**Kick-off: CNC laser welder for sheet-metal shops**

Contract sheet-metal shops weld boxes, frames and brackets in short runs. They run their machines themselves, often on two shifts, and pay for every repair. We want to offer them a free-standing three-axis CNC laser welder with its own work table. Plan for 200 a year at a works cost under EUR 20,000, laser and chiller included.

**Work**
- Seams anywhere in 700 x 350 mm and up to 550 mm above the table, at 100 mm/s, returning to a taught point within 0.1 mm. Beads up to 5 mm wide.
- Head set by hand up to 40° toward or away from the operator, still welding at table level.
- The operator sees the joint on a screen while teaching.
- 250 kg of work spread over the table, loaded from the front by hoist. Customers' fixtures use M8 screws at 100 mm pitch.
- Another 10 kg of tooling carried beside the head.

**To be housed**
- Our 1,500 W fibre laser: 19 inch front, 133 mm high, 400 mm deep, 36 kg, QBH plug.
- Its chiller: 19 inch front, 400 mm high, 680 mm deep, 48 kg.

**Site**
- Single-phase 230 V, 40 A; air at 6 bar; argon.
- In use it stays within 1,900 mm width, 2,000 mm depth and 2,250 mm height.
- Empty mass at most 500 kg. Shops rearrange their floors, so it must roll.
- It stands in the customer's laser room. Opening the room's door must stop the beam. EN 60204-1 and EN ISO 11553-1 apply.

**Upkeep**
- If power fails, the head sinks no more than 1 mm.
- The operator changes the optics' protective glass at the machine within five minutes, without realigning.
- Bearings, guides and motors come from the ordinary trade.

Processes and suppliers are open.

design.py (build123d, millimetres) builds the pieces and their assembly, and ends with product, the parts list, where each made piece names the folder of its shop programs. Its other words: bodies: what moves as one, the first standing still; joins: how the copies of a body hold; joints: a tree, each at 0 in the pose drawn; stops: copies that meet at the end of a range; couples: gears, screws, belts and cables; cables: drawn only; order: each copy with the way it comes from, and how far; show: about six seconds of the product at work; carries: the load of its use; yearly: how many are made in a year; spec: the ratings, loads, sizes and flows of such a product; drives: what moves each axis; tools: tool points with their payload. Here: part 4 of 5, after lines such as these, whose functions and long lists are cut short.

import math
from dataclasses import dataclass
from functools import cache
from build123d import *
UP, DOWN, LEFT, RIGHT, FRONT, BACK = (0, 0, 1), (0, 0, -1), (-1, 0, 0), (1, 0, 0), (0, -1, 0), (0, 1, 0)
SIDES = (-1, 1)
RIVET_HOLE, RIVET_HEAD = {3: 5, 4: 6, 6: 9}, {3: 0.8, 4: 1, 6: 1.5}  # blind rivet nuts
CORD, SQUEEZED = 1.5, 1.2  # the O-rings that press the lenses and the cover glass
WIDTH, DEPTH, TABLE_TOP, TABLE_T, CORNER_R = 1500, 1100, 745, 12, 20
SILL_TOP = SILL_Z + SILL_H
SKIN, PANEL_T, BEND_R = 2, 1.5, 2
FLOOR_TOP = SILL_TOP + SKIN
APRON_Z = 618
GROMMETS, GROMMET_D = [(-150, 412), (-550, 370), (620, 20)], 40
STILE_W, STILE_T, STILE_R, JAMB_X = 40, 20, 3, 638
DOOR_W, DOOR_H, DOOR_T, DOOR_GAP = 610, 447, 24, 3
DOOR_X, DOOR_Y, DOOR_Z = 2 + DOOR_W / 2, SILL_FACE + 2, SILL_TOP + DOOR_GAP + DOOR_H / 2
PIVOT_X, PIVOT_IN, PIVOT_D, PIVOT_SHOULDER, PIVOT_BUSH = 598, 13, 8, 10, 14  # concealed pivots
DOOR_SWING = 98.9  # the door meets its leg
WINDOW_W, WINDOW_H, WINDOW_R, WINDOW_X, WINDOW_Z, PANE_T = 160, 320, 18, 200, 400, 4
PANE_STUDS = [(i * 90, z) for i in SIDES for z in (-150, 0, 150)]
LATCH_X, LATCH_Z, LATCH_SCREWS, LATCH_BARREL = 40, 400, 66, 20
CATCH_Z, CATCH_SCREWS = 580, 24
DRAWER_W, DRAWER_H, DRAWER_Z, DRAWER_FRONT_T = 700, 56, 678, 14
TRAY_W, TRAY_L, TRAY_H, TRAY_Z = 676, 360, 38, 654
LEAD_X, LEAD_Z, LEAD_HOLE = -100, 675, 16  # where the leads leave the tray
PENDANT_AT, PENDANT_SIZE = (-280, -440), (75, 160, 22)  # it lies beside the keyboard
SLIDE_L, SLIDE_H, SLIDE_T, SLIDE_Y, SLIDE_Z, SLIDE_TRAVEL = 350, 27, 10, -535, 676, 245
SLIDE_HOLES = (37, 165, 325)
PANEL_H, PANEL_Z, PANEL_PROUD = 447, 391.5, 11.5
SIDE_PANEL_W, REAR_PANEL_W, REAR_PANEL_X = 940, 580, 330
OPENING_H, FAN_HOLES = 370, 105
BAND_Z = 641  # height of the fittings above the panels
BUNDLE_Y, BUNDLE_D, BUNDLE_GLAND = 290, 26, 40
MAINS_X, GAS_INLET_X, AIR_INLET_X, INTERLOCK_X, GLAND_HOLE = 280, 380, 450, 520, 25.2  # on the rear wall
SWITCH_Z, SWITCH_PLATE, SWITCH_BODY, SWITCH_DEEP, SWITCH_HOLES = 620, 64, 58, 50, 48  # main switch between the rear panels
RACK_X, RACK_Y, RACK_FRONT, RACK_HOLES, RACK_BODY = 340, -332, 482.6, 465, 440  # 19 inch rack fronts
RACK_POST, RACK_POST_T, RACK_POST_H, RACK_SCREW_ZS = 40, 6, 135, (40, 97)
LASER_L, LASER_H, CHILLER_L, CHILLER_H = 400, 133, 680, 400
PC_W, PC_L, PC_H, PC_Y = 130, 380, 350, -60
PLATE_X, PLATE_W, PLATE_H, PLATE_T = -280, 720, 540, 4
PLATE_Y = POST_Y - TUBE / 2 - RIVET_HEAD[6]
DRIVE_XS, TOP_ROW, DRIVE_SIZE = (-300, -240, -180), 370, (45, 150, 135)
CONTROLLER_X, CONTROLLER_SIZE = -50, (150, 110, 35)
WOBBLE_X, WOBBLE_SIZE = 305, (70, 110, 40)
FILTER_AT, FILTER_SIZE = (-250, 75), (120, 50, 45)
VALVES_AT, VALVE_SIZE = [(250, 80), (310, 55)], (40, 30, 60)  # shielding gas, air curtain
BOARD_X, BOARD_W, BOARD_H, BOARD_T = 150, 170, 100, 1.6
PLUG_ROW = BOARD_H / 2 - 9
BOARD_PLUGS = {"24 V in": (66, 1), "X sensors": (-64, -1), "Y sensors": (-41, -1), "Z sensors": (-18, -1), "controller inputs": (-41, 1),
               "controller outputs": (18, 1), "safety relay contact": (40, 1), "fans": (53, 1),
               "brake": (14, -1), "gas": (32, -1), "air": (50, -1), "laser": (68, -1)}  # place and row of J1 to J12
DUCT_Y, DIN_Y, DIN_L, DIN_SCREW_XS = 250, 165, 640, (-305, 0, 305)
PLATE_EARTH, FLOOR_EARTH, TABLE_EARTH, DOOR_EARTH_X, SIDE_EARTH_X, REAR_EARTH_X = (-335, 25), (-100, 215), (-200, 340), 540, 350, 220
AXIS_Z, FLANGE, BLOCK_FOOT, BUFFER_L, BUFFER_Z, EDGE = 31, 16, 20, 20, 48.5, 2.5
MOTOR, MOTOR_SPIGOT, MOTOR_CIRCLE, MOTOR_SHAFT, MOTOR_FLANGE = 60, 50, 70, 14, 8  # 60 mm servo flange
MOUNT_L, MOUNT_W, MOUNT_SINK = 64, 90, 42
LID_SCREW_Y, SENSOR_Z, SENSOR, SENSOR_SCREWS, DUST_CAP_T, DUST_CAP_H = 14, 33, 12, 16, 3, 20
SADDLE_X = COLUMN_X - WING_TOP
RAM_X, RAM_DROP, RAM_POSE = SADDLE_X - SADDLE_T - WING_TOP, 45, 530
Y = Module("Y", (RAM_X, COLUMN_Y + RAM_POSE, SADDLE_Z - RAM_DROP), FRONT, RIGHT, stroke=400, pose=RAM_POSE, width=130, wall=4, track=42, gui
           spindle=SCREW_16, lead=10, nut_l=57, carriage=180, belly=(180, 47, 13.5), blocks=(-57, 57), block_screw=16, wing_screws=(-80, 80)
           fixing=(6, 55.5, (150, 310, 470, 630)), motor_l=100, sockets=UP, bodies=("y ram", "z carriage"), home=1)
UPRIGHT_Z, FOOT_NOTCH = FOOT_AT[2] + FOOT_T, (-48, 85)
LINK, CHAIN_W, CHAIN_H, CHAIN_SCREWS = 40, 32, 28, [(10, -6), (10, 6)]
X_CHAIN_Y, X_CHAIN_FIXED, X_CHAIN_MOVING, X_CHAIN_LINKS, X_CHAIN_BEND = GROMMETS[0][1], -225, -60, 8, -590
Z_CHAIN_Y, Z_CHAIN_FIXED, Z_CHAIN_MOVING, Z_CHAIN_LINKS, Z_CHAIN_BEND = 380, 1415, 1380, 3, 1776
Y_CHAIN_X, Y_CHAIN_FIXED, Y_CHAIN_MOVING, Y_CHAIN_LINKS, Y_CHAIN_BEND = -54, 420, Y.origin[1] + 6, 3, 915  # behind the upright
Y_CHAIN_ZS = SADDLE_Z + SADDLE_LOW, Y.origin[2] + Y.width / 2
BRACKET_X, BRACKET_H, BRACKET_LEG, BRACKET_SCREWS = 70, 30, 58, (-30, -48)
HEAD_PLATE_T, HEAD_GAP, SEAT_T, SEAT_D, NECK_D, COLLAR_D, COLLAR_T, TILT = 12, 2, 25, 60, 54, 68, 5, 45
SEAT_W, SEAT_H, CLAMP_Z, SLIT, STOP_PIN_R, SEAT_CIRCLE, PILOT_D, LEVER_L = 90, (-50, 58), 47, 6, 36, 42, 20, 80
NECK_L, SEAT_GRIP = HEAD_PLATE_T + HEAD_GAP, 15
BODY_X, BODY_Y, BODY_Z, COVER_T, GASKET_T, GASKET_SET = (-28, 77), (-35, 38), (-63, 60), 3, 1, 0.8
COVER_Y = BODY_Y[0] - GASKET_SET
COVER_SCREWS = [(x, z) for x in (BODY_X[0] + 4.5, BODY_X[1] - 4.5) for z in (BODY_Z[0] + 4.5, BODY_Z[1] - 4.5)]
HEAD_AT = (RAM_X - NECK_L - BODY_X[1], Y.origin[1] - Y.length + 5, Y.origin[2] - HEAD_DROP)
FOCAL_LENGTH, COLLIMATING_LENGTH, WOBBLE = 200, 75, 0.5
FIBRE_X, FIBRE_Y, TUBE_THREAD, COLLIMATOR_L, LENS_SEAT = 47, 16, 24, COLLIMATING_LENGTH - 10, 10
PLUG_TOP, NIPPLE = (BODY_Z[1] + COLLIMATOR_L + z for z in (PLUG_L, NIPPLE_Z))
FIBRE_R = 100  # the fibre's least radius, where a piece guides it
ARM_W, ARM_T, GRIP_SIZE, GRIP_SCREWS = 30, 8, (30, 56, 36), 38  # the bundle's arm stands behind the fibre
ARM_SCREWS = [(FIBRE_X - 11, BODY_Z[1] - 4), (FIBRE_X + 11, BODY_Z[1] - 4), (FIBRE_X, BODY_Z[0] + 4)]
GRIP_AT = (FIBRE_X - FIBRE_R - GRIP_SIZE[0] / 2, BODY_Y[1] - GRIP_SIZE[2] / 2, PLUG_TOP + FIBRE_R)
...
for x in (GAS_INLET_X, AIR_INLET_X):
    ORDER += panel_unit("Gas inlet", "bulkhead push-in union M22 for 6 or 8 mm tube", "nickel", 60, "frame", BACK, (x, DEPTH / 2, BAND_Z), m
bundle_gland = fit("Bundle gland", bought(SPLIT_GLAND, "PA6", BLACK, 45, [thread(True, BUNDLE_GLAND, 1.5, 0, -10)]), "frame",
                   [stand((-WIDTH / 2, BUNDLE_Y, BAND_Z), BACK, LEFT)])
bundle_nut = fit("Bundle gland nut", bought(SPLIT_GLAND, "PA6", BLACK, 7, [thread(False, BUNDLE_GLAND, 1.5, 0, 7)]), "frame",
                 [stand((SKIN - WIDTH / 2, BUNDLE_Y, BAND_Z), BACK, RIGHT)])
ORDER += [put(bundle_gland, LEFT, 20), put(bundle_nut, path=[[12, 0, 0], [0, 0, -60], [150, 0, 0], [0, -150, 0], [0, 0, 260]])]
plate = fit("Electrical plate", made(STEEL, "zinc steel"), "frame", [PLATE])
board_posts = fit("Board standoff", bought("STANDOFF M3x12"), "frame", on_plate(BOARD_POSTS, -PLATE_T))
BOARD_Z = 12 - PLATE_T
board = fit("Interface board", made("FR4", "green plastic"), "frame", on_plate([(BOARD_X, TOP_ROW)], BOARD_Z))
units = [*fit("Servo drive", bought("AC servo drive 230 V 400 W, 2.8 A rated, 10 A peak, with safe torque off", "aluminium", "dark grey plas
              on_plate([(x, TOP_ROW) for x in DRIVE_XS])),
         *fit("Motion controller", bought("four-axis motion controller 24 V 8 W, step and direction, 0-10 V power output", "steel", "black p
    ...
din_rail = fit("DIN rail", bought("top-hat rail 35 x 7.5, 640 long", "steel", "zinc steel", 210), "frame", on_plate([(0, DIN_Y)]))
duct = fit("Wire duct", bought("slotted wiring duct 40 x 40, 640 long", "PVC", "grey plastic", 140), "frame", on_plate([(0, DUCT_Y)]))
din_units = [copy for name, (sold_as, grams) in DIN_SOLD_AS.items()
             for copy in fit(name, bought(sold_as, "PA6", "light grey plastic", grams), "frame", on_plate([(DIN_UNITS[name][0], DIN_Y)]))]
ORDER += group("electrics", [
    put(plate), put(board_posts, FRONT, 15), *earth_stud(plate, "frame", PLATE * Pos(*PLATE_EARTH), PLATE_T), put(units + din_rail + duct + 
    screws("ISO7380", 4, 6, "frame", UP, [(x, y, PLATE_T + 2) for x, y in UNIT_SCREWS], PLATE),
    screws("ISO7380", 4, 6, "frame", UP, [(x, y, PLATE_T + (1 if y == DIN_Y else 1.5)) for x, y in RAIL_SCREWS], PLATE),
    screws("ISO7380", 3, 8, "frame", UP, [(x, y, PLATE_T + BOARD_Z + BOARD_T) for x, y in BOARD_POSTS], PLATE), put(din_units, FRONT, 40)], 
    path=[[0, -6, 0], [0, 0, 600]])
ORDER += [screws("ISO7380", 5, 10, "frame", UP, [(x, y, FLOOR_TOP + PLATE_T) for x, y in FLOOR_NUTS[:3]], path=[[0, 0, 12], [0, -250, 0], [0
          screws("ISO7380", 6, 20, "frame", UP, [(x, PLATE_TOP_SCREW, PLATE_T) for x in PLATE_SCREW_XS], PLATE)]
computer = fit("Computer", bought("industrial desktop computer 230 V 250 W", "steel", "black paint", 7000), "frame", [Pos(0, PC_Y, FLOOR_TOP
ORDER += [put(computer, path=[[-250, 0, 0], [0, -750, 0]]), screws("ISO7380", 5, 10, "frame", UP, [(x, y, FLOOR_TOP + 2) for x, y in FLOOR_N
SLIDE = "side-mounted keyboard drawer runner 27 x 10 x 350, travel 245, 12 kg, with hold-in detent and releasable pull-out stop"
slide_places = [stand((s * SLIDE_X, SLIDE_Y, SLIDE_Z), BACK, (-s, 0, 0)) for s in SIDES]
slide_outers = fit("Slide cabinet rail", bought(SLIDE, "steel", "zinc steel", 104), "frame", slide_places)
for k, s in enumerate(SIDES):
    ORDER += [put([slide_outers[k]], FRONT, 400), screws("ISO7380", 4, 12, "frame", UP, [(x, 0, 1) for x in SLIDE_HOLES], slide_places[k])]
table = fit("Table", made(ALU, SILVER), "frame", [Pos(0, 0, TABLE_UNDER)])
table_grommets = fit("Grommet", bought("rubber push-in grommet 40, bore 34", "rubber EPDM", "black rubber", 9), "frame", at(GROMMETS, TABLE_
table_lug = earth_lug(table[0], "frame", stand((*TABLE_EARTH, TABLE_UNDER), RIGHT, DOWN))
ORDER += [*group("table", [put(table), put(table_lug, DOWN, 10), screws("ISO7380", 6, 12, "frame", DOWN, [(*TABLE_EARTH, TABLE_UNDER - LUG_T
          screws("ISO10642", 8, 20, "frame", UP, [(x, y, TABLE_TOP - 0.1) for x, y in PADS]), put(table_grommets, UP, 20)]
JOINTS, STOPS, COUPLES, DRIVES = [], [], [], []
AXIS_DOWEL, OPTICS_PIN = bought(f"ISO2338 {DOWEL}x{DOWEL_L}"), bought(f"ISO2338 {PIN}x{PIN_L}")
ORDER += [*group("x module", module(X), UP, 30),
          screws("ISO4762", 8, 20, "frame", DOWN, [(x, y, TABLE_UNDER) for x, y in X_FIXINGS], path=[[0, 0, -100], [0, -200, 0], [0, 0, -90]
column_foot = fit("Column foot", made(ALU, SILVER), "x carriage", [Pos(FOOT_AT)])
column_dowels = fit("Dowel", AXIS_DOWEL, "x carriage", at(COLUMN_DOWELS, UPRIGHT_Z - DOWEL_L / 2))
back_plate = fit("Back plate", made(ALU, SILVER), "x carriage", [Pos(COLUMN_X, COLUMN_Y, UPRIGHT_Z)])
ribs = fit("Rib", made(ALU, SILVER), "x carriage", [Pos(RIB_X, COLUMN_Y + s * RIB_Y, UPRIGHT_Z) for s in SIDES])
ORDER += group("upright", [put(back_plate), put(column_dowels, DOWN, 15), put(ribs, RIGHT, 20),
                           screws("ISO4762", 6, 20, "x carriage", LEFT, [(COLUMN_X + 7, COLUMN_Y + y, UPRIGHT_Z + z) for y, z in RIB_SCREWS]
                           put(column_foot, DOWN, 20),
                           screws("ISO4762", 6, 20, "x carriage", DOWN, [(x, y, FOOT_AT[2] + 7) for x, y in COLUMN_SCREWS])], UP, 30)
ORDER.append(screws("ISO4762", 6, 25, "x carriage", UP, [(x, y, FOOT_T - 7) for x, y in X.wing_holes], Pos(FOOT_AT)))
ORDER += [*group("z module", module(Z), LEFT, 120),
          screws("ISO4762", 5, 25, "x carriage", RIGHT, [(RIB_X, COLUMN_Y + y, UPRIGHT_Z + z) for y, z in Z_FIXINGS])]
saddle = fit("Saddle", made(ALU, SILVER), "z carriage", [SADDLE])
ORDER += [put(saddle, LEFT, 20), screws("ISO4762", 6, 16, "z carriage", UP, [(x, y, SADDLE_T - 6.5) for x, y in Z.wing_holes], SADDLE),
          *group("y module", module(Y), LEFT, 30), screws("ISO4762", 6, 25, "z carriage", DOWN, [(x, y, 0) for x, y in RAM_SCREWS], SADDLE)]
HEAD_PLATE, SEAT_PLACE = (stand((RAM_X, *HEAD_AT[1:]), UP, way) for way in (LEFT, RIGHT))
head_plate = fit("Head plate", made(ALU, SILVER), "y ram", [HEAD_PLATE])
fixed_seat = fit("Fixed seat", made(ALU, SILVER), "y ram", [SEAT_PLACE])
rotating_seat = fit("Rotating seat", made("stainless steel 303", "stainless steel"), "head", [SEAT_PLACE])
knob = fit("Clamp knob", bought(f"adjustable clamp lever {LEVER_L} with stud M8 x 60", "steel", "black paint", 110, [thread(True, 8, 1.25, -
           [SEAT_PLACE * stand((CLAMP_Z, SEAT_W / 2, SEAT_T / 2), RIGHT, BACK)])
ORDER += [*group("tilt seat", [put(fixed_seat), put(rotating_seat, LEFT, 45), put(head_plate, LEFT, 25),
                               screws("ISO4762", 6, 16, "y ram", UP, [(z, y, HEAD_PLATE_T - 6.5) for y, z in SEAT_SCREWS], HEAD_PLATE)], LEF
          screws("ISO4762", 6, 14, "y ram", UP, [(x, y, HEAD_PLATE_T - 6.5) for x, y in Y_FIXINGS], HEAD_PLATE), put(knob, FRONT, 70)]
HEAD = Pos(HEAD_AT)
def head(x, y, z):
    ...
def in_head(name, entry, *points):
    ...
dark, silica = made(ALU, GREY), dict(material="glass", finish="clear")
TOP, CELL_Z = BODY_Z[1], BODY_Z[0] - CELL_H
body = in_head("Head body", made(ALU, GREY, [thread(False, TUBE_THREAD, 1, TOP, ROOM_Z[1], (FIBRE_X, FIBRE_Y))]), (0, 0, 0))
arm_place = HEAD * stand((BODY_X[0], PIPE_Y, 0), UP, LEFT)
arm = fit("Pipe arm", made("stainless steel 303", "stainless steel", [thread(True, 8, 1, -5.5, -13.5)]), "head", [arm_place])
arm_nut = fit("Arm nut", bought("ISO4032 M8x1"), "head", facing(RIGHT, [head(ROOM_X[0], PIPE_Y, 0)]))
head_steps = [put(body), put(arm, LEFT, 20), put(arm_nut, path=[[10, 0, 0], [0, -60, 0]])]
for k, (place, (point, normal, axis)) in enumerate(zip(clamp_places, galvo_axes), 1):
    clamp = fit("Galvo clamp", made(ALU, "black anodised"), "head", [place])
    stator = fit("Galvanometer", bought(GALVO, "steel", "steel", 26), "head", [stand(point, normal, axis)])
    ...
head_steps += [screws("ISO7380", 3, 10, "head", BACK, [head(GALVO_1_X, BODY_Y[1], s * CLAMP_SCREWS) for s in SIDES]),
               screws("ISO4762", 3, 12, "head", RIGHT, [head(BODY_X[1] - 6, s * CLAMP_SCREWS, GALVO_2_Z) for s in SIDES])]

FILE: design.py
holder = in_head("Mirror holder", made(ALU, "black anodised"), (0, 0, 0))
dichroic = fit("Dichroic mirror", bought("dichroic mirror 26 x 15 x 2, reflects 1064 nm and passes visible light", grams=2, **silica), "head",
               [HEAD * stand((0, 0, 0), (1, 0, 1), (-1, 0, 1))])
holder_pins = fit("Optics pin", OPTICS_PIN, "head", facing(DOWN, [head(*point) for point in OPTICS_PINS[UP]]))
join("glue", dichroic, holder)
join("press", holder_pins, body)
head_steps += [*group("dichroic", [put(holder), put(dichroic, DOWN, 20)], FRONT, 60), put(holder_pins, UP, 15),
               screws("ISO4762", 3, 10, "head", UP, [head(s * WEDGE_SCREWS, 0, TOP - 3.5) for s in SIDES])]
socket = fit("Head socket", bought("circular socket M12, 12 pins, 30 V 1.5 A", "brass", "nickel", 14, [thread(True, 12, 1, 0, -4)]), "head",
             facing(BACK, [head(0, BODY_Y[1], 30)]))
gasket = fit("Cover gasket", made("rubber EPDM", "black rubber"), "head", [HEAD * stand((0, BODY_Y[0], 0), RIGHT, FRONT)])
cover = fit("Head cover", made("aluminium 5052-H32", GREY), "head", [HEAD * stand((0, COVER_Y, 0), RIGHT, FRONT)])
# The galvanometers are turned in their clamps, with the pilot beam on, until it leaves by the tip's middle; then key hole and cover are shut
head_steps += [put(socket, BACK, 15), screws("ISO4026", 4, 6, "head", DOWN, [head(*KEY_HOLE)]), put(gasket, FRONT, 10), put(cover, FRONT, 10),
               screws("ISO7380", 3, 10, "head", FRONT, [head(x, COVER_Y - COVER_T, z) for x, z in COVER_SCREWS])]
camera_mount = in_head("Camera mount", dark, (0, 0, TOP))
BOX_X = BODY_X[0] - BOX_BRACKET_T
box_bracket = fit("Box bracket", made("aluminium 5052-H32", SILVER), "head", [HEAD * stand((BODY_X[0], 0, BOX_Z), FRONT, LEFT)])
box = in_head("Camera block", made("PA12", "#1d2a3a plastic"), (BOX_X, 0, BOX_Z))
crosshair = in_head("Crosshair module", bought("video crosshair generator module 12 V 1 W", "ABS", BLACK, 25),
                    (BOX_X - 45, 0, BOX_Z - BOX_SIZE[2] / 2 + BOX_WALL))
join("glue", crosshair, box)

box_steps = [put(box), put(crosshair, RIGHT, 80),
             *panel_unit("Emission lamp", "signal lamp 12 mm, red, 24 V 0.5 W", "#b5203a plastic", 20, "head", UP,
                         head(BOX_X + LAMP_X, 0, BOX_Z + BOX_SIZE[2] / 2), BOX_WALL, 12, [[0, 0, -20], [80, 0, 0]]),
             *panel_unit("Dimmer", "crosshair brightness potentiometer 10k with knob, 8 mm bush", "#4a6fd0 plastic", 12, "head", FRONT,
                         head(BOX_X + KNOB_AT[0], -BOX_SIZE[1] / 2, BOX_Z + KNOB_AT[1]), BOX_WALL, 8, [[0, 20, 0], [80, 0, 0]])]
camera = in_head("Camera", bought("CCD camera 12 V 2 W with lens, filter and M24 x 1 barrel", "aluminium", "#1d2a3a paint", 120,
                                  [thread(True, TUBE_THREAD, 1, 0, -8)]), (0, 0, TOP + CAMERA_MOUNT_H))
head_steps += [put(camera_mount, UP, 40), screws("ISO4762", 4, 30, "head", UP, [head(x, y, TOP + 23) for x, y in CAMERA_SCREWS]), put(box_bracket, LEFT, 10),
               screws("ISO7380", 4, 10, "head", LEFT, [head(BOX_X, y, BOX_Z + z) for y, z in BRACKET_HOLES]), *group("camera block", box_steps, LEFT, 20),
               screws("TAPPING", 2.9, 13, "head", RIGHT, [head(BODY_X[0], y, BOX_Z + z) for y, z in BOX_SCREWS]), put(camera, UP, 15)]
collimator = in_head("Collimator tube",
                     made(ALU, SILVER, [thread(True, TUBE_THREAD, 1, -2, -7), thread(False, TUBE_THREAD, 1, COLLIMATOR_L, COLLIMATOR_L - 10)]),
                     (FIBRE_X, FIBRE_Y, TOP))
collimating_lens = in_head("Collimating lens", bought(f"fused silica lens 20, focal length {COLLIMATING_LENGTH}, coated for 1064 nm", grams=2, **silica),
                           (FIBRE_X, FIBRE_Y, TOP + LENS_SEAT))
collimator_ring = in_head("Collimator O-ring", bought("ORING 17x1.5", "rubber FKM"), (FIBRE_X, FIBRE_Y, TOP + LENS_SEAT + 3 + SQUEEZED / 2))
lens_spacer = in_head("Lens spacer", made(ALU, "black anodised"), (FIBRE_X, FIBRE_Y, TOP + LENS_SEAT + 3 + SQUEEZED))
QBH = "QBH fibre connector: receptacle M24 x 1 and the plug of the delivery fibre"
fibre_socket = in_head("Fibre socket", bought(QBH, "stainless steel 304", "stainless steel", 170, [thread(True, TUBE_THREAD, 1, 0, -8)]),
                       (FIBRE_X, FIBRE_Y, TOP + COLLIMATOR_L))
fibre_plug = in_head("Fibre plug", bought(QBH, "stainless steel 304", "stainless steel", 200), (FIBRE_X, FIBRE_Y, TOP + COLLIMATOR_L))
head_steps += [put(collimator, UP, 15), put(collimating_lens, UP, 90), put(collimator_ring, UP, 90), put(lens_spacer, UP, 85),
               put(fibre_socket + fibre_plug, UP, 15)]
cell = in_head("Lens cell", dark, (0, 0, CELL_Z))
LENS_Z = BODY_Z[0] - SQUEEZED - FOCUS_T
FOCUS_DROP = FOCAL_LENGTH - LENS_Z - FOCUS_T / 2  # under the tilt axis
focus_lens = in_head("Focus lens", bought(f"fused silica lens 30, focal length {FOCAL_LENGTH}, coated for 1064 nm", grams=8, **silica), (0, 0, LENS_Z))
focus_ring = in_head("Focus O-ring", bought("ORING 26x1.5", "rubber FKM"), (0, 0, BODY_Z[0] - SQUEEZED / 2))
curtain = in_head("Air curtain", made(ALU, GREY, [thread(False, TUBE_THREAD, 1, -CURTAIN_H, 9.5 - CURTAIN_H)]), (0, 0, CELL_Z))
glass_drawer = in_head("Glass drawer", dark, (0, 0, CELL_Z))
cover_glass = in_head("Cover glass", bought("fused silica cover glass 24 x 2, coated for 1064 nm", grams=2, **silica), (0, 0, CELL_Z + GLASS_Z))
glass_ring = in_head("Glass O-ring", bought(f"ORING {GLASS_RING}x1.5", "rubber FKM"), (0, 0, CELL_Z + SLOT_H - SQUEEZED / 2))
head_steps += [*group("lens cell", [put(cell), put(focus_lens, UP, 10), put(focus_ring, UP, 10)], DOWN, 20), put(curtain, DOWN, 20),
               screws("ISO4762", 3, 30, "head", DOWN, [head(x, y, CELL_Z - CURTAIN_FLANGE) for x, y in CELL_SCREWS]),
               *group("cover glass", [put(glass_drawer), put(cover_glass, UP, 20), put(glass_ring, UP, 20)], FRONT, 60),
               screws("ISO7380", 3, 8, "head", FRONT, [head(s * GLASS_SCREWS, -CELL / 2 - 4, CELL_Z + 10) for s in SIDES])]
nozzle_z = CELL_Z - CURTAIN_H
for name, entry, length in zip(("Nozzle tube", "Nozzle ring", "Nozzle cone", "Nozzle tip"), (
        made(ALU, GREY, [thread(True, TUBE_THREAD, 1, 2, 8), thread(True, RING_THREAD, 1, -NOZZLE_LS[0] - 2, -NOZZLE_LS[0] - 10)]),
        made("brass C360", "brass", [thread(False, RING_THREAD, 1, 0, -NOZZLE_LS[1])]),
        made(ALU, GREY, [thread(True, RING_THREAD, 1, 2, 10), thread(False, TIP_THREAD, 1, -NOZZLE_LS[2], 10 - NOZZLE_LS[2])]),
        made("copper", "copper", [thread(True, TIP_THREAD, 1, 2, 8)])), NOZZLE_LS):
    head_steps.append(put(in_head(name, entry, (0, 0, nozzle_z)), DOWN, 15))
    nozzle_z -= length
PUSH_IN = bought("push-in fitting M5 for 6 mm tube, with its sealing ring", "stainless steel 316", "stainless steel", 6, [thread(True, 5, 0.8, 0, -4.5)])
AIR_PORT = (-CELL / 2, 0, CELL_Z - AIR_PORT_Z)
for way, port in [*((way, port) for way, port, _ in WATER_PORTS), (LEFT, AIR_PORT)]:
    head_steps.append(put(fit("Push-in fitting", PUSH_IN, "head", facing(way, [head(*port)])), way, 10))
pipe = in_head("Gas pipe", made("stainless steel 304", "stainless steel"), (PIPE_X, PIPE_Y, PIPE_TOP))
_, pipe_end, pipe_way = pipe_line()
gas_nozzle = fit("Gas nozzle", made("stainless steel 303", "stainless steel"), "head",
                 [HEAD * stand((PIPE_X + pipe_end.X, PIPE_Y, PIPE_TOP + pipe_end.Y), BACK, (pipe_way.X, 0, pipe_way.Y))])
join("solder", gas_nozzle, pipe)  # silver brazed by torch
head_steps += [*group("gas pipe", [put(pipe), put(gas_nozzle, (pipe_way.X, 0, pipe_way.Y), 12)], DOWN, 40),
               screws("ISO4026", 4, 6, "head", UP, [(0, 0, PIPE_ARM_L - 10 + PIPE_D / 2 + 6)], arm_place)]
union = in_head("Gas union", bought("straight push-in union for 6 mm metal or plastic tube, with collets", "brass", "nickel", 14), (PIPE_X, PIPE_Y, PIPE_TOP))
join("clamp", union, pipe)
bundle_arm = fit("Bundle arm", made("aluminium 5052-H32", GREY), "head", [HEAD * stand((0, BODY_Y[1] + ARM_T, 0), RIGHT, FRONT)])
grip_place = HEAD * stand((GRIP_AT[0], BODY_Y[1], GRIP_AT[2]), RIGHT, FRONT)
bundle_clamp = fit("Bundle clamp", bought("split hose clamp block for 26 mm, ribbed bore", "PP", BLACK, 35), "head", [grip_place])
stop_pin = fit("Dowel", AXIS_DOWEL, "head", facing(RIGHT, [head(BODY_X[1] - 10, 0, -STOP_PIN_R)]))
join("press", stop_pin, body)
head_steps += [put(union, UP, 20), put(bundle_arm, BACK, 15),
               screws("ISO4762", 4, 16, "head", BACK, [head(x, BODY_Y[1] + ARM_T, z) for x, z in ARM_SCREWS]), put(bundle_clamp, FRONT, 20),
               screws("ISO4762", 6, 40, "head", UP, [(0, s * GRIP_SCREWS / 2, GRIP_SIZE[2] - 4) for s in SIDES], grip_place), put(stop_pin, RIGHT, 15)]
ORDER += [*group("head", head_steps, LEFT, 30),
          screws("ISO4762", 5, 25, "head", UP, [(x, y, SEAT_GRIP - NECK_L) for x, y in ring(SEAT_CIRCLE, DIAGONALS)], SEAT_PLACE)]
JOINTS.insert(6, {"name": "tilt", "type": "hinge", "on": "y ram", "moves": "head", "at": (RAM_X + SEAT_T / 2, *HEAD_AT[1:]), "axis": RIGHT,
                  "range": [-TILT, TILT], "holds_by": fixed_seat + rotating_seat})
STOPS += [{"joint": "tilt", "at": s * TILT, "between": stop_pin + head_plate} for s in SIDES]

# Drag chains
zinc = made(STEEL, "zinc steel")
chain_bracket = fit("Chain bracket", zinc, "x carriage", [stand((BRACKET_X, RIB_BACK, Z_CHAIN_FIXED + 10), RIGHT, BACK)])
SHELF, STRAP = Pos(Y_CHAIN_X, Y_CHAIN_FIXED, Y_CHAIN_ZS[0] - PLATE_T), Pos(Y_CHAIN_X, Y_CHAIN_MOVING, Y_CHAIN_ZS[1])
ORDER += [put(chain_bracket, BACK, 20),
          screws("ISO7380", 4, 10, "x carriage", BACK, [(BRACKET_X + x, RIB_BACK + PLATE_T, Z_CHAIN_FIXED + 10) for x in BRACKET_SCREWS]),
          put(fit("Chain shelf", zinc, "z carriage", [SHELF]), DOWN, 20), screws("ISO7380", 4, 12, "z carriage", DOWN, [(x, y, 0) for x, y in SHELF_SCREWS], SHELF),
          put(fit("Chain strap", zinc, "y ram", [STRAP]), UP, 20), screws("ISO7380", 4, 12, "y ram", UP, [(x, y, PLATE_T) for x, y in STRAP_SCREWS], STRAP)]
CHAIN_ENDS = [("frame", 1, 8, (X_CHAIN_FIXED, X_CHAIN_Y, TABLE_TOP), LEFT, UP),  # body, links, screws' length, start, along, open side
              ("x carriage", X_CHAIN_LINKS, 8, (X_CHAIN_MOVING, X_CHAIN_Y, UPRIGHT_Z), LEFT, UP),
              ("x carriage", Z_CHAIN_LINKS, 6, (BRACKET_X, Z_CHAIN_Y, Z_CHAIN_FIXED), UP, LEFT),
              ("z carriage", 2, 8, (SADDLE_X, Z_CHAIN_Y, Z_CHAIN_MOVING), UP, RIGHT),
              ("z carriage", Y_CHAIN_LINKS, 6, (Y_CHAIN_X, Y_CHAIN_FIXED, Y_CHAIN_ZS[0]), BACK, UP),
              ("y ram", 1, 6, (Y_CHAIN_X, Y_CHAIN_MOVING, Y_CHAIN_ZS[1]), BACK, DOWN)]
for on, links, length, point, along, up in CHAIN_ENDS:
    place = stand(point, along, up)
    run = fit(f"Drag chain of {links}", bought(f"drag chain 24 x 26, pitch 40: end bracket and straight run, {links} links", "PA6", "#1b2430 plastic",
                                               16 * links), on, [place])
    ORDER += [put(run, up, 30), screws("ISO7380", 4, length, on, UP, [(x, y, 2) for x, y in CHAIN_SCREWS], place)]

# Mast
mast_foot = fit("Mast foot", made(ALU, SILVER), "frame", [Pos(*MAST_AT, TABLE_TOP)])
mast = fit("Mast", made(PROFILE, SILVER), "frame", [Pos(*MAST_AT, MAST_Z)])
HOOK_X, HOOK_Y = MAST_AT[0] + HOOK_AT[0], MAST_AT[1] + HOOK_AT[1]
hook = fit("Mast hook", made(STEEL, ORANGE), "frame", [Pos(HOOK_X, HOOK_Y, MAST_Z)])
ties = fit("Cable tie", bought("black-coated stainless steel cable tie 4.6 x 300, 890 N", "stainless steel 304", "black paint", 3, flexible=True), "frame",
           [Pos(*MAST_AT, z) for z in TIE_ZS])
hook_plug = fit("Hook plug", bought("ribbed plug for tube 20 x 2", "LDPE", BLACK), "frame", facing(DOWN, [(HOOK_X, HOOK_Y - 2 * HOOK_R, HOOK_TOP - HOOK_TAIL)]))
hook_saddle = fit("Hook saddle", made("PA12", "#5d677f plastic"), "frame", [stand((HOOK_X, HOOK_Y - HOOK_R, HOOK_TOP), BACK, RIGHT)])
join("press", hook_plug, hook)
join("snap", hook_saddle, hook)
join("tie", ties, mast)
join("tie", ties, hook)
ORDER += [*group("mast", [put(mast_foot), put(mast, UP, 40), screws("ISO4762", 8, 30, "frame", DOWN, [(*MAST_AT, TABLE_TOP + 12)])], UP, 20),
          screws("ISO4762", 6, 20, "frame", UP, [(MAST_AT[0] + x, MAST_AT[1] + y, TABLE_TOP + 10) for x, y in MAST_SCREWS]), put(hook, UP, 600),
          put(hook_plug, DOWN, 20), put(hook_saddle, UP, 90), {"put": ties, "in_place": "tied"}]

# Laser and chiller go in through the doors
laser = fit("Fibre laser", bought("fibre laser source 1500 W at 1064 nm, 230 V 4500 W, 19 inch 3U, water cooled", "steel", "white paint", 36000), "frame",
            [Pos(-RACK_X, RACK_Y, FLOOR_TOP)])
chiller = fit("Chiller", bought("two-circuit rack water chiller 230 V 1800 W, with flow and temperature switches", "steel", "dark grey paint", 48000), "frame",
              [Pos(RACK_X, RACK_Y, FLOOR_TOP)])
RACK_SCREWS = [(i * RACK_X + s * RACK_HOLES / 2, RACK_Y - 3, FLOOR_TOP + RACK_POST_H / 2 + j * (RACK_SCREW_ZS[1] - RACK_SCREW_ZS[0]) / 2) for i in SIDES
               for s in SIDES for j in SIDES]
ORDER += [put(laser + chiller, FRONT, 950), screws("ISO7380", 6, 10, "frame", FRONT, RACK_SCREWS)]

# Doors
CATCH_X = -STILE_W / 2 - RIVET_HEAD[3] - 14
catch = fit("Magnetic catch", bought("magnetic door catch, 40 N", "ABS", "white plastic", 25), "frame", [Pos(CATCH_X, MULLION_Y, CATCH_Z)])
ORDER += [put(catch, FRONT, 150), screws("ISO4762", 3, 25, "frame", LEFT, [(CATCH_X, MULLION_Y, CATCH_Z + s * CATCH_SCREWS / 2) for s in SIDES])]
for s, name in zip(SIDES, ("left door", "right door")):
    leaf = fit(name.capitalize(), skin, name, [stand((s * DOOR_X, DOOR_Y, DOOR_Z), RIGHT, BACK)])
    studs = fit("Window stud", bought("STUD M4x12", finish=BLUE), name, facing(BACK, [(s * WINDOW_X + x, DOOR_Y, WINDOW_Z + z) for x, z in PANE_STUDS]))
    pane = fit("Window", made("acrylic", "#2c3a50 clear"), name, [stand((s * WINDOW_X, DOOR_Y + PANEL_T, WINDOW_Z), RIGHT, BACK)])
    washers, nuts = (fit(kind, bought(standard), name,
                         facing(BACK, [(s * WINDOW_X + x, DOOR_Y + PANEL_T + PANE_T + lift, WINDOW_Z + z) for x, z in PANE_STUDS]))
                     for kind, standard, lift in (("Window washer", "ISO7089 M4", 0), ("Window nut", "ISO10511 M4", 0.8)))
    join("press", studs, leaf)
    steps = [put(leaf), put(studs, FRONT, 15), put(pane, BACK, 30), put(washers, BACK, 10), put(nuts, BACK, 10),
             *earth_stud(leaf, name, stand((s * DOOR_EARTH_X, PIVOT_Y, SILL_TOP + DOOR_GAP), (s, 0, 0), UP), PANEL_T)]
    if s > 0:
        LATCH, latch_place = "flush quarter-turn cabinet latch 28 x 90 with key lock", stand((LATCH_X, DOOR_Y, LATCH_Z), RIGHT, BACK)
        latch = fit("Latch", bought(LATCH, "zinc", "chrome", 110, [thread(False, 4, 0.7, 0, -5.5, (0, j * LATCH_SCREWS / 2)) for j in SIDES]), name,
                    [latch_place])
        grip = fit("Latch grip", bought(LATCH, "zinc", "chrome", 40, [thread(False, 4, 0.7, LATCH_REACH + 2.8, LATCH_REACH - 8)]), "latch", [latch_place])
        cam = fit("Latch cam", bought("cam 42 x 16 with a square hole 7, for quarter-turn latches", "steel", "zinc steel"), "latch",
                  [latch_place * Pos(0, 0, LATCH_REACH)])
        steps += [put(latch + grip, FRONT, 60), screws("ISO7380", 4, 6, name, UP, [(0, j * LATCH_SCREWS / 2, PANEL_T) for j in SIDES], latch_place)]
    washer = fit("Pivot washer", bought("nylon spacer washer 8.2 x 16 x 3", "PA6", "white plastic", 1), "frame", [Pos(s * PIVOT_X, PIVOT_Y, SILL_TOP)])
    keeper = fit("Pivot spacer", bought("nylon spacer 8.2 x 16 x 5", "PA6", "white plastic", 1), "frame",
                 [Pos(s * PIVOT_X, PIVOT_Y, SILL_TOP + PIVOT_SHOULDER - 5)])
    pivot = bought("shoulder screw 8 x 10, M6, ISO 7379", "steel", "blackened steel", 11, [thread(True, 6, 1, -PIVOT_SHOULDER, -PIVOT_SHOULDER - 11)])
    pivots = [fit("Pivot screw", pivot, "frame", facing(way, [(s * PIVOT_X, PIVOT_Y, z)]))
              for way, z in ((UP, SILL_TOP + PIVOT_SHOULDER), (DOWN, APRON_Z - PIVOT_SHOULDER))]
    ORDER += [put(washer, FRONT, 140), *group(name, steps, FRONT, 170), *(put(piece, path=[[0, 0, rise], [0, 70, 0], [s * 300, 0, 0]])
        for piece, rise in zip((keeper, *pivots), (60, 60, -70)))]
    JOINTS.append({"name": name, "type": "hinge", "on": "frame", "moves": name, "at": (s * PIVOT_X, PIVOT_Y, DOOR_Z), "axis": (0, 0, s),
                   "range": [0, DOOR_SWING], **({"after": {"latch": 90}} if s > 0 else {})})
    STOPS += [{"joint": name, "at": 0, "between": leaf + mullion}, {"joint": name, "at": DOOR_SWING, "between": leaf + [legs[s > 0]]}]
JOINTS.append({"name": "latch", "type": "hinge", "on": "right door", "moves": "latch", "at": (LATCH_X, DOOR_Y, LATCH_Z), "axis": BACK, "range": [0, 90],
               "holds_by": latch + grip})
OUT_AT_THE_SIDE = [[0, 25, 0], [800, 0, 0]]
ORDER += [put(cam, path=OUT_AT_THE_SIDE), screws("ISO7380", 4, 10, "latch", UP, [(0, 0, LATCH_REACH + 3)], latch_place, OUT_AT_THE_SIDE)]

# Panels
for s, way in zip(SIDES, (LEFT, RIGHT)):
    outside = s * (WIDTH / 2 + PANEL_PROUD)
    place = stand((outside, 0, PANEL_Z), BACK, (-s, 0, 0))
    panel = fit("Side panel", skin, "frame", [place])
    ORDER += [*group(panel[0].lower(), [put(panel), *earth_stud(panel, "frame", place * Pos(SIDE_EARTH_X, 0) * Rot(0, 0, 180), PANEL_T)], way, 20),
              screws("ISO7380", 5, 10, "frame", way, [(outside, y, z) for _, y, z in side_points[s]])]
REAR = DEPTH / 2 + PANEL_PROUD
for k, s in enumerate(SIDES, 1):
    place = stand((s * REAR_PANEL_X, REAR, PANEL_Z), RIGHT, FRONT)
    fan = fit("Fan", bought("fan 120 x 25, 24 V 4 W", "PBT-GF30", BLACK, 160, [thread(False, 4, 0.7, 0, 25, p) for p in square(FAN_HOLES)]), "frame",
              [place * Pos(0, 0, PANEL_T)])
    panel = fit("Rear panel", skin, "frame", [place])
    ORDER += group(f"rear panel {k}", [put(panel), *earth_stud(panel, "frame", place * Pos(REAR_EARTH_X, 0) * Rot(0, 0, 180), PANEL_T), put(fan, FRONT, 20),
                                       screws("ISO7380", 4, 10, "frame", DOWN, [(x, y, 0) for x, y in square(FAN_HOLES)], place)], BACK, 50)
ORDER.append(screws("ISO7380", 5, 10, "frame", BACK, [(x, REAR, z) for x, _, z in rear_points]))

# Guard, welded and coated as one; its feet stay bare under the screw heads, and the table in their threads, so that they earth it to the table
guard_shell = fit("Guard shell", skin, "frame", [stand((GUARD_X, GUARD_REAR, (GUARD_Z + GUARD_TOP) / 2), RIGHT, FRONT)])
guard_posts = fit("Guard post", frame_steel, "frame", [stand((x, y, (GUARD_POST_Z + GUARD_POST_TOP) / 2), UP, RIGHT) for x, y in GUARD_POSTS])
guard_floor = fit("Guard floor", skin, "frame", [stand((GUARD_X, GUARD_REAR + GUARD_BEND - GUARD_FLOOR_L / 2, GUARD_Z), RIGHT, DOWN)])
guard_feet = fit("Guard foot", frame_steel, "frame", at(GUARD_POSTS, TABLE_TOP))
guard_plugs = fit("Tube plug", PIECES["Tube plug"], "frame", [stand((x, y, GUARD_POST_TOP), BACK, UP) for x, y in GUARD_POSTS])
join("weld", guard_shell, guard_posts)
join("weld", guard_floor, guard_shell + guard_posts)
join("weld", guard_feet, guard_posts)
join("press", guard_plugs, guard_posts)
ORDER += [*group("guard", [put(guard_shell), put(guard_posts, FRONT, 80), put(guard_floor, DOWN, 30), put(guard_feet, DOWN, 20), put(guard_plugs, UP, 15)],
                 None, path=[[0, 0, 5], [0, 650, 0]]),
          screws("ISO4762", 6, 20, "frame", UP, [(x, y, GUARD_POST_Z) for x, y in GUARD_FIXINGS])]

# Keyboard drawer
drawer_place = stand((0, DRAWER_Y, DRAWER_Z), RIGHT, BACK)
drawer_front = fit("Drawer front", made(SHEET, YELLOW), "drawer", [drawer_place])
tray = fit("Drawer tray", made(SHEET, YELLOW), "drawer", [Pos(0, TRAY_Y, TRAY_Z)])
pull = fit("Drawer pull", bought("snap-in flush pull 106 x 24", "ABS", "#d0d2dc plastic", 12), "drawer", [drawer_place])
slide_inners = fit("Slide drawer rail", bought(SLIDE, "steel", "zinc steel", 78), "drawer", slide_places)
keyboard = fit("Keyboard", bought("USB keyboard 5 V", "ABS", BLACK, 520), "drawer", [Pos(0, TRAY_Y - 70, TRAY_Z + PANEL_T)])
pendant = fit("Pendant", bought("hand pendant with jog wheel and emergency stop, two NC contacts 24 V 3 A, on a coiled lead 3 m", "ABS", "dark grey plastic", 450),
              "drawer", [Pos(*PENDANT_AT, TRAY_Z + PANEL_T)])  # the operator holds it while the machine runs
lead_grommet = fit("Lead grommet", bought("rubber push-in grommet 16, bore 11", "rubber EPDM", "black rubber", 1), "drawer",
                   facing(BACK, [(LEAD_X, TRAY_Y + TRAY_L / 2, LEAD_Z)]))
join("weld", drawer_front, tray)
join("snap", lead_grommet, tray)
join("snap", pull, drawer_front)
join("rests", keyboard + pendant, tray)
steps = [put(tray), put(drawer_front, FRONT, 20), put(pull, FRONT, 20), put(lead_grommet, BACK, 10)]
for k, s in enumerate(SIDES):
    nuts = fit("Tray nut", bought("CLINCH M4"), "drawer", [slide_places[k] * Pos(x, 0, SLIDE_T + PANEL_T) for x in SLIDE_HOLES])
    join("press", nuts, tray)
    steps += [put(nuts, (-s, 0, 0), 10), put([slide_inners[k]], (s, 0, 0), 30),
              screws("ISO7380", 4, 6, "drawer", DOWN, [(x, 0, SLIDE_T - 1) for x in SLIDE_HOLES], slide_places[k])]
ORDER += group("drawer", [*steps, put(keyboard + pendant, UP, 60)], FRONT, 400)
JOINTS.append({"name": "drawer", "type": "slide", "on": "frame", "moves": "drawer", "at": (SLIDE_X - SLIDE_T / 2, SLIDE_Y + SLIDE_L / 2, SLIDE_Z),
               "axis": FRONT, "range": [0, SLIDE_TRAVEL], "comes_out": True, "holds_by": [slide_inners[0], slide_outers[0]]})
STOPS.append({"joint": "drawer", "at": 0, "between": [slide_inners[0], slide_outers[0]]})

# What stands on the table
for name, sold_as, grams, place in [("Monitor", "17 inch monitor 230 V 25 W on its stand", 3400, Pos(*MONITOR_AT, TABLE_TOP) * Rot(0, 0, MONITOR_YAW)),
                                    ("Camera screen", "8 inch video monitor 12 V 8 W on its stand", 700, Pos(*SCREEN_AT, TABLE_TOP))]:
    case = fit(name, bought(sold_as, "ABS", "#1b2636 plastic", grams), "frame", [place])
    display = fit(f"{name} display", bought(sold_as, "glass", "#2c4066 plastic", grams // 8), "frame", [place])
    join("rests", case, table)
    ORDER.append(put(case + display, UP, 30))
lamp_stand = fit("Lamp stand", bought("LED work lamp 12 V 3 W on a ball-joint foot", "zinc", "black paint", 180), "frame", [Pos(*LAMP_AT, TABLE_TOP)])
sample = fit("Sample sheet", bought("stainless steel sheet 190 x 240 x 2, the work", "stainless steel 304", "stainless steel", 720, prop=True), "frame",
             [Pos(*SAMPLE_AT, TABLE_TOP)])
join("rests", lamp_stand + sample, table)
ORDER.append(put(lamp_stand + sample, UP, 30))


# ---------------------------------------------------------------- cables and hoses


def run(body, *corners, r=0):
    """Corners of a route that move with a body; r is their bend radius, where it isn't the cable's least."""
    return [(body, Vector(corner), r) for corner in corners]


def cable(d, finish, *runs):
    corners, points = [corner for some in runs for corner in some], []
    ways = [b[1] - a[1] for a, b in zip(corners, corners[1:])]
    for k, (body, corner, r) in enumerate(corners):
        before, after = ways[max(k - 1, 0)], ways[min(k, len(ways) - 1)]
        room = min(before.length / (1 + (k > 1)), after.length / (1 + (k < len(ways) - 1)))
        lead = min(room, max(r, 3.6 * d) * math.tan(math.radians(before.get_angle(after) / 2)))
        for way, side in ((before.normalized(), -1), (after.normalized(), 1)):
            point = corner + way * side * lead
            if not points or math.dist(points[-1][1], tuple(point)) > 1:
                points.append([body, [round(v, 1) for v in point], [round(v, 3) for v in way]])
    return {"d": d, "finish": finish, "through": points}


def on_face(x, y, z):
    """A terminal on the electrical plate."""
    return PLATE_X + x, PLATE_Y - PLATE_T - z, FLOOR_TOP + y


def terminal(unit, row, x=0):
    place, _, depth = DIN_UNITS[unit]
    return on_face(place + x, DIN_Y + 32 * row, depth - 16)


def drive_plug(k, row, x=0):
    """Rows from the top: mains, signals, motor."""
    return on_face(DRIVE_XS[k] + x, TOP_ROW + row * DRIVE_SIZE[1] / 3, DRIVE_SIZE[2] + 10)


def unit_plug(place, size, row, x=0):
    return on_face(place[0] + x, place[1] + row * size[1] / 4, size[2] + 10)


def controller_plug(row, x):
    return unit_plug((CONTROLLER_X, TOP_ROW), CONTROLLER_SIZE, row, x)


def wobble_plug(row, x=0):
    return unit_plug((WOBBLE_X, TOP_ROW), WOBBLE_SIZE, row, x)


def board_plug(name):
    x, row = BOARD_PLUGS[name]
    return on_face(BOARD_X + x, TOP_ROW + row * PLUG_ROW, BOARD_Z + BOARD_T + 2)


def panel_wire(d, colour, a, b):
    """From terminal to terminal, through the duct."""
    front, (_, back, level) = 20 + 4 * d, on_face(0, DUCT_Y, 14)
    near = min(a[1], b[1]) - front
    duct = [(a[0], a[1] - front, level), (a[0], back, level), (b[0], back, level), (b[0], b[1] - front, level)]
    if abs(a[0] - b[0]) < 20 * d:
        return cable(d, colour, run("frame", a, (a[0], near, a[2]), (b[0], near, b[2]), b))
    return cable(d, colour, run("frame", a, (a[0], a[1] - front, a[2]), *duct, (b[0], b[1] - front, b[2]), b))


AISLE_Y, LOFT_Z, GAP_X, LANE_X, FRONT_Y = 250, 640, 82, 98, -385  # the free lanes: before the plate, under the rails, beside the computer and the duct, behind the doors
POWER, SIGNAL, SENSING, EARTH, TUBING, CHAIN = "black rubber", "grey plastic", "dark grey plastic", "#5f9e2f plastic", "#2a62c9 plastic", "#1b2430 plastic"

def off_plate(point, z=None, y=AISLE_Y):
    """Out of a terminal into the aisle, and up or down it."""
    return run("frame", point, (point[0], y, point[2]), *[(point[0], y, z)] * bool(z))


def up_through(point, grommet, dx, dy, z):
    x, y = GROMMETS[grommet][0] + dx, GROMMETS[grommet][1] + dy
    return off_plate(point, LOFT_Z) + run("frame", (x, y, LOFT_Z), (x, y, z))


def through_x_chain(point, across, high):
    """Across the chain and high over its outer side; ends where the upper run leaves the bend."""
    y, low, top, bend = X_CHAIN_Y + across, TABLE_TOP + high, UPRIGHT_Z + CHAIN_H - high, X_CHAIN_BEND + high - CHAIN_H / 2
    return (up_through(point, 0, 0.8 * (high - CHAIN_H / 2), across, TABLE_TOP + 22 + high) + run("frame", (X_CHAIN_FIXED + 15, y, low))
            + run("frame", (bend, y, low), (bend, y, top), r=LINK * 2) + run("x carriage", (X_CHAIN_MOVING - X_CHAIN_LINKS * LINK, y, top)))


def to_upright(point, across, high, x):
    """Through the X chain, and on to x along its line."""
    return through_x_chain(point, across, high) + run("x carriage", (x, X_CHAIN_Y + across, UPRIGHT_Z + CHAIN_H - high))


def to_ram(point, x_across, across, high):
    """Through the X, Z and Y chains; ends inside the Y chain's loop, beside the ram's motor end."""
    y, rising, falling, crown = Z_CHAIN_Y + across, BRACKET_X - high, SADDLE_X + high, Z_CHAIN_BEND + CHAIN_H / 2 - high
    x, low, top, bend = Y_CHAIN_X + across, Y_CHAIN_ZS[0] + high, Y_CHAIN_ZS[1] - high, Y_CHAIN_BEND + CHAIN_H / 2 - high
    return (to_upright(point, x_across, high, rising) + run("x carriage", (rising, X_CHAIN_Y + x_across, 950), (rising, y, 1100))
            + run("x carriage", (rising, y, crown), (falling, y, crown), r=100)
            + run("z carriage", (falling, y, Z_CHAIN_MOVING + 2 * LINK), (falling, y, Z_CHAIN_MOVING - 20), (x, y, low + 45), (x, y, low),
                  (x, Y_CHAIN_FIXED + Y_CHAIN_LINKS * LINK, low)) + run("z carriage", (x, bend, low), (x, bend, top), r=100)
            + run("y ram", (x, Y_CHAIN_MOVING - 42 + high, top), (x, Y_CHAIN_MOVING - 42 + high, Y.origin[2] - 14 + high)))


def socket(m, k, out=0):
    """A motor's power socket (0) or encoder socket (1)."""
    _, y, z = ((MOTOR / 2 + 12 + out) * v for v in m.sockets)
    return m.point(-FLANGE - MOUNT_L - (35, m.motor_l - 12)[k], y, AXIS_Z + z)


def sensor_leads(m, *supply):
    """One five-core cable along the housing, with a spur to each sensor."""
    def lead(x):
        return run(m.bodies[0], m.point(x, m.width / 2 + 6, 8), m.point(x, m.width / 2 + 6, SENSOR_Z - 6.5))
    return [cable(4, SENSING, *supply, lead(m.sensors[2])),
            *(cable(3, SENSING, run(m.bodies[0], m.point(x - 20, m.width / 2 + 6, 8)), lead(x)) for x in m.sensors[:2])]


LOW_ROW, HIGH_ROW = 9.5, 18.5
X_ROWS = [TABLE_TOP + CHAIN_H / 2, UPRIGHT_Z + CHAIN_H / 2]
Y_ROWS = [Y_CHAIN_ZS[0] + CHAIN_H / 2, Y_CHAIN_ZS[1] - CHAIN_H / 2]
Z_LEGS = [BRACKET_X - CHAIN_H / 2, SADDLE_X + CHAIN_H / 2]
X_BEND = (run("frame", (X_CHAIN_FIXED - LINK, X_CHAIN_Y, X_ROWS[0]), *((X_CHAIN_BEND, X_CHAIN_Y, z) for z in X_ROWS))
          + run("x carriage", (X_CHAIN_MOVING - X_CHAIN_LINKS * LINK, X_CHAIN_Y, X_ROWS[1])))
Y_BEND = (run("z carriage", (Y_CHAIN_X, Y_CHAIN_FIXED + Y_CHAIN_LINKS * LINK, Y_ROWS[0]), *((Y_CHAIN_X, Y_CHAIN_BEND, z) for z in Y_ROWS))
          + run("y ram", (Y_CHAIN_X, Y_CHAIN_MOVING + LINK, Y_ROWS[1])))
Z_BEND = (run("x carriage", (Z_LEGS[0], Z_CHAIN_Y, Z_CHAIN_FIXED + Z_CHAIN_LINKS * LINK), *((x, Z_CHAIN_Y, Z_CHAIN_BEND) for x in Z_LEGS), r=100)
          + run("z carriage", (Z_LEGS[1], Z_CHAIN_Y, Z_CHAIN_MOVING + 2 * LINK)))

# The wrapped bundle is clamped in the wall's gland and on the head; between them it hangs in a loop and slides over the hook's saddle in two loose keepers
# The loop swings out to the rear, and holds 840 mm of slack for the 640 more that the head takes at the far corner of its strokes
# the turns outside the cabinet are tighter (radius 100) than the 200 that fibre makers ask
HOOK_YS, HOOK_CROWN = [HOOK_Y - HOOK_R + s * FIBRE_R for s in (1, -1)], HOOK_TOP + FIBRE_R
BUNDLE = (run("frame", (-WIDTH / 2 + 15, BUNDLE_Y, BAND_Z)) + run("frame", (-880, BUNDLE_Y, BAND_Z), r=FIBRE_R)
          + run("frame", (-860, 560, 560), (-815, 900, 650), (-780, 980, 930), (-675, 830, 1190), (-635, 600, 1390), (HOOK_X, HOOK_YS[0], 1450), r=600)
          + run("frame", *((HOOK_X, y, HOOK_CROWN) for y in HOOK_YS), (HOOK_X, HOOK_YS[1], 1435), r=FIBRE_R)
          + run("head", *(head(GRIP_AT[0] + x, *GRIP_AT[1:]) for x in (-60, GRIP_SIZE[0] / 2)), r=500))
WRAPPING = "#5d677f plastic"
WRAP = cable(BUNDLE_D, WRAPPING, BUNDLE)


def spiral(wrap, body, pitch=72):
    """The light band that is wound round a bundle, where that lies on one body."""
    places, ways = ([Vector(point[k]) for point in wrap["through"] if point[0] == body] for k in (1, 2))
    path = Wire([Edge.make_bezier(a, a + u * (b - a).length / 2.7, b - v * (b - a).length / 2.7, b) for a, b, u, v in zip(places, places[1:], ways, ways[1:])])
    r, count, out, points = wrap["d"] / 2 - 1.5, int(4 * path.length / pitch), Vector(UP), []
    for k in range(count + 1):
        along = path % (k / count)
        out = along.cross(out).normalized()  # a quarter turn on
        point, way = path @ (k / count) + out * r, (along * pitch + along.cross(out) * 2 * math.pi * r).normalized()
        points.append([body, [round(v, 1) for v in point], [round(v, 2) for v in way]])
    return {"d": 6, "finish": "#cfd3e0 plastic", "through": points}


def in_bundle(dy, dz):
    """From inside the wall's gland to just before the head's clamp."""
    return [(body, corner + Vector(dy / 2, dy, dz), r) for body, corner, r in run("frame", (-680, BUNDLE_Y, BAND_Z)) + BUNDLE[1:-1]]


def on_head(*corners, r=0):
    return run("head", *(head(*corner) for corner in corners), r=r)


def round_arm(dy, dr):
    """From the clamp round the bend in front of the arm, and down beside the fibre's plug."""
    x, y, radius = WATER_X - 2, FIBRE_Y + 9 + dy, FIBRE_R + dr
    lead = radius * math.tan(math.radians(22.5))
    return on_head((x - FIBRE_R + lead, y, PLUG_TOP + radius), (x + dr, y, PLUG_TOP + lead), (x + dr, y, NIPPLE), r=radius)


def port(ports, name, x, y, out):
    return x + ports[name][0], y + out, FLOOR_TOP + ports[name][1]


def to_laser(name, y):
    x, rear, z = port(LASER_PORTS, name, -RACK_X, RACK_Y + LASER_L, 15)
    return run("frame", (x, y, z), (x, rear, z))


def from_chiller(name, y):
    """Round the chiller's front and back between it and the computer."""
    x, front, z = port(CHILLER_PORTS, name, RACK_X, RACK_Y, -15)
    return run("frame", (x, front, z), (x, FRONT_Y, z), (GAP_X, FRONT_Y, z), (GAP_X, y, z))


def to_computer(x, z, y=200):
    return run("frame", (x, y, FLOOR_TOP + z), (x, PC_Y + PC_L / 2 + 4, FLOOR_TOP + z))


def to_monitor(x, dx):
    place, (gx, gy) = PLACES["Monitor"][0], GROMMETS[2]
    return run("frame", (gx + dx, gy, LOFT_Z - 30), (gx + dx, gy, TABLE_TOP + 28),
               *((place * Pos(x, y, z)).position for y, z in ((125, 6), (125, 150), (45, 150))))


def lamp_core(side):
    """One core of the work lamp's twin flex, from its own terminal of the 12 V supply."""
    (gx, gy), apart, z = GROMMETS[1], 1.3 * side, TABLE_TOP + 1.5
    x, y, loft = gx - 8 + apart, gy + 9 + apart, LOFT_Z - 6 + apart
    on_table = [(-613 - apart, gy + apart), (-613 - apart, 280), (-700 - apart, 240), (-700 - apart, -200 - apart), (LAMP_AT[0] - 80, LAMP_AT[1] + 15 - apart),
                (LAMP_AT[0] - 26.5, LAMP_AT[1] - 7 * side)]
    return cable(2, SENSING, off_plate(terminal("Supply 12 V", 1, 9 * side), loft), run("frame", (x, y, loft), (x, y, TABLE_TOP + 26 + apart)),
                 run("frame", *((*corner, z) for corner in on_table), r=60))


def to_screen(dx):
    (gx, gy), x = GROMMETS[1], SCREEN_AT[0] - 40 + dx
    return run("frame", (gx + dx - 2, gy + 9, LOFT_Z), (gx + dx - 2, gy + 9, TABLE_TOP + 26), (x, gy, TABLE_TOP + 3), (x, 290, TABLE_TOP + 3), (x, 290, 860),
               (x, SCREEN_AT[1] + 33, 860))


def from_drawer(dx, *corners):
    """Through the grommet in the tray's back, and down into a loop that lets the drawer out."""
    x, rear = LEAD_X + dx, TRAY_Y + TRAY_L / 2
    return (run("drawer", *corners, (x, rear - 50, LEAD_Z), (x, rear + 19, LEAD_Z), (x, rear + 19, 630))
            + run("frame", (x, rear + 19, 420), (x, -60, 420), (x, -60, 590), r=60))


def into_block(y, z, x):
    """Through the bracket's hole into the camera block, and down on the crosshair module."""
    return on_head((BODY_X[0] + 6, y, z), (BOX_X + x, y, z), (BOX_X + x, y, BOX_Z - BOX_SIZE[2] / 2 + BOX_WALL + 14))


def earth_lead(name, *corners):
    """From a lug to the earth blocks; the first three corners are the lug's own, the others lie in the frame."""
    body, place = EARTH_LUGS[name]
    own = [(place * Pos(x, 0, z)).position for x, z in ((LUG_L, LUG_BARREL / 2), (LUG_L + 18, LUG_BARREL / 2), (LUG_L + 24, 34))]
    return cable(4, EARTH, run(body, *own), run("frame", *corners), off_plate(terminal("Terminal strip", -1, 63), y=320)[::-1])


FILTER_PLUGS, GAS_PORTS, AIR_PORTS = ([unit_plug(place, size, 0, s * x) for s in SIDES]
                                      for place, size, x in ((FILTER_AT, FILTER_SIZE, 25), *((at, VALVE_SIZE, 8) for at in VALVES_AT)))
INSIDE_REAR, CAMERA_TOP, SWITCH_Y = DEPTH / 2 - 42, TOP + CAMERA_MOUNT_H + CAMERA_H, DEPTH / 2 - 38

SWITCH_OUT, SWITCH_EARTH = (run("frame", (LANE_X, 430, z), (LANE_X, SWITCH_Y, z), (SWITCH_BODY / 2, SWITCH_Y, z)) for z in (SWITCH_Z - 4, SWITCH_Z - 20))
FIBRE_OUT = port(LASER_PORTS, "fibre", -RACK_X, RACK_Y + LASER_L, 15)

# Supply rails
#   230 V 40 A: cord 3 x 6 mm2 through the gland straight to the main switch, then filter and C40 breaker with a 30 mA residual-current trip; 38.5 A at rating
#     earth: from the switch to the strip's earth blocks, then one lead each to the plate, the welded cabinet, the table, both doors and the four panels
#     C25: laser, 20 A      C16: chiller, 8 A      C16: contactor to the three drives (2.8 A rated, 10 A peak each)      C6: three supplies, computer and monitor, 2.1 A
#   24 V 5 A, DIN supply: motion controller, safety relay, contactor coil, interface board (fused 2 A: sensors, brake 0.3 A, two valves 0.4 A, fans 0.35 A, lamp)
#   +-15 V 2 A, DIN supply: wobble controller      12 V 2 A, DIN supply: camera, crosshair module, small screen, work lamp
# Loads
#   X motor and encoder: drive 1, 4 x 0.75 mm2 and screened pairs through the table      Y motor and encoder: drive 2, through the X, Z and Y chains
#   Z motor and encoder: drive 3, through the X chain      Z brake: board J9 by way of the safety relay's contact, on a pair in the Z motor's cable
#   limit, home and limit sensors of X, Y, Z: board J2, J3, J4, one five-core cable an axis, and from J5 to the controller
#   galvanometers and their position sensors: wobble controller, twelve-core cable through all three chains to the head's socket
#   gas valve: board J10      air valve: board J11      laser enable and emission lamp: board J12      fans: board J8      laser power 0-10 V: controller
#   laser interlock: the safety relay's contact in series with the chiller's flow and temperature switches, which also report to the controller
#   video: camera, crosshair module, small screen      jog wheel: pendant, by the terminal strip to the controller
#   the stop buttons of wall and pendant and the room interlock (two channels), key and reset: safety relay, which drops the contactor, the drives' torque,
#   the brake's supply and the laser's interlock
CABLES = [
    cable(14, POWER, run("frame", (MAINS_X, 800, 7), (MAINS_X, 640, 7), (MAINS_X, 640, BAND_Z), (MAINS_X, 485, BAND_Z), (150, 485, BAND_Z),
                         (LANE_X, SWITCH_Y, SWITCH_Z + 16), (SWITCH_BODY / 2, SWITCH_Y, SWITCH_Z + 16))),
    cable(5, EARTH, off_plate(terminal("Terminal strip", 1, 63), 440, 380), run("frame", (LANE_X, 380, 440)), SWITCH_EARTH),
    cable(10, POWER, off_plate(FILTER_PLUGS[0]), run("frame", (LANE_X, AISLE_Y, 200), (LANE_X, 430, 330)), SWITCH_OUT),
    earth_lead("Electrical plate-1", (-540, 280, 200), (-60, 280, 200)), earth_lead("Floor-1", (-60, 290, 230)),
    earth_lead("Table-1", (-120, 340, 620), (-60, 320, 400)),
    earth_lead("Left door-1", (-600, -385, 235), (-648, -350, 180), (-648, 262, 180), (-60, 262, 180)),
    earth_lead("Right door-1", (600, -385, 235), (648, -350, 235), (648, 285, 585), (60, 285, 585)),
    earth_lead("Side panel-1", (-680, 262, 240), (-648, 255, 186), (-60, 255, 186)),
    earth_lead("Side panel-2", (660, 292, 420), (640, 292, 590), (60, 292, 590)),
    earth_lead("Rear panel-1", (-60, 530, 350), (92, 530, 350), (92, 320, 350)),
    earth_lead("Rear panel-2", (450, 515, 320), (170, 540, 320), (92, 540, 320), (92, 320, 320)),
    panel_wire(6, POWER, FILTER_PLUGS[1], terminal("Main breaker", 1, -9)),
    panel_wire(6, POWER, terminal("Main breaker", -1, 9), terminal("Branch breaker", 1, -9)),
    panel_wire(4, POWER, terminal("Branch breaker", -1, 9), terminal("Contactor", 1, -9)),
    *(panel_wire(4, POWER, terminal("Contactor", -1, -9), drive_plug(k, 1)) for k in range(3)),
    *(panel_wire(3, POWER, terminal("Branch breaker", -1, 27), terminal(unit, -1, x))
      for unit, x in (("Supply 24 V", 0), ("Supply 15 V", -9), ("Supply 12 V", -9), ("Terminal strip", -63))),
    panel_wire(3, SIGNAL, terminal("Supply 24 V", 1), terminal("Terminal strip", 1, -9)),
    *(panel_wire(3, SIGNAL, terminal("Terminal strip", -1, -9), end) for end in (controller_plug(1, -35), board_plug("24 V in"), terminal("Safety relay", -1))),
    *(panel_wire(3, SIGNAL, terminal("Safety relay", 1), end)
      for end in (terminal("Contactor", 1, 9), board_plug("safety relay contact"), *(drive_plug(k, 1, 8) for k in range(3)))),
    *(panel_wire(4, SIGNAL, controller_plug(-1, 15 * k - 35), drive_plug(k, 0, 7)) for k in range(3)),
    panel_wire(4, SIGNAL, controller_plug(1, 10), board_plug("controller inputs")),
    panel_wire(3, SIGNAL, controller_plug(1, 30), board_plug("controller outputs")),
    panel_wire(3, SIGNAL, terminal("Supply 15 V", 1, 9), wobble_plug(1, -10)), panel_wire(3, SIGNAL, controller_plug(-1, 35), wobble_plug(1, 10)),
    *(panel_wire(3, SIGNAL, board_plug(name), on_face(x, y + 12, VALVE_SIZE[2])) for name, (x, y) in zip(("gas", "air"), VALVES_AT)),
    panel_wire(3, SIGNAL, board_plug("brake"), drive_plug(2, -1, 9)),
    cable(10, POWER, off_plate(terminal("Branch breaker", -1, -27)), to_laser("mains", AISLE_Y)),
    cable(8, POWER, from_chiller("mains", 225), run("frame", (GAP_X, 225, 300)), off_plate(terminal("Branch breaker", -1, -9), y=225)[::-1]),
    cable(5, SIGNAL, off_plate(controller_plug(-1, 20)), to_laser("control", AISLE_Y)),
    cable(3, SIGNAL, off_plate(board_plug("laser"), 262, 215), to_laser("control", 215)),
    cable(3, SIGNAL, from_chiller("alarm", 210), off_plate(terminal("Safety relay", -1), 547, 210)[::-1]),
    cable(3, SIGNAL, from_chiller("alarm", 200), to_laser("control", 200)),
    cable(3, SIGNAL, from_chiller("alarm", 220), off_plate(controller_plug(1, 40), y=220)[::-1]),
    cable(6, POWER, off_plate(terminal("Terminal strip", -1, -45), y=200), to_computer(-45, 130)),
    cable(5, SIGNAL, off_plate(controller_plug(1, -12), y=200), to_computer(-50, 280)),
    cable(6, POWER, off_plate(terminal("Terminal strip", 1, -63), LOFT_Z - 30), to_monitor(-100, -6)),
    cable(6, POWER, to_computer(-30, 290)[::-1], run("frame", (-30, 200, LOFT_Z - 30)), to_monitor(-70, 6)),
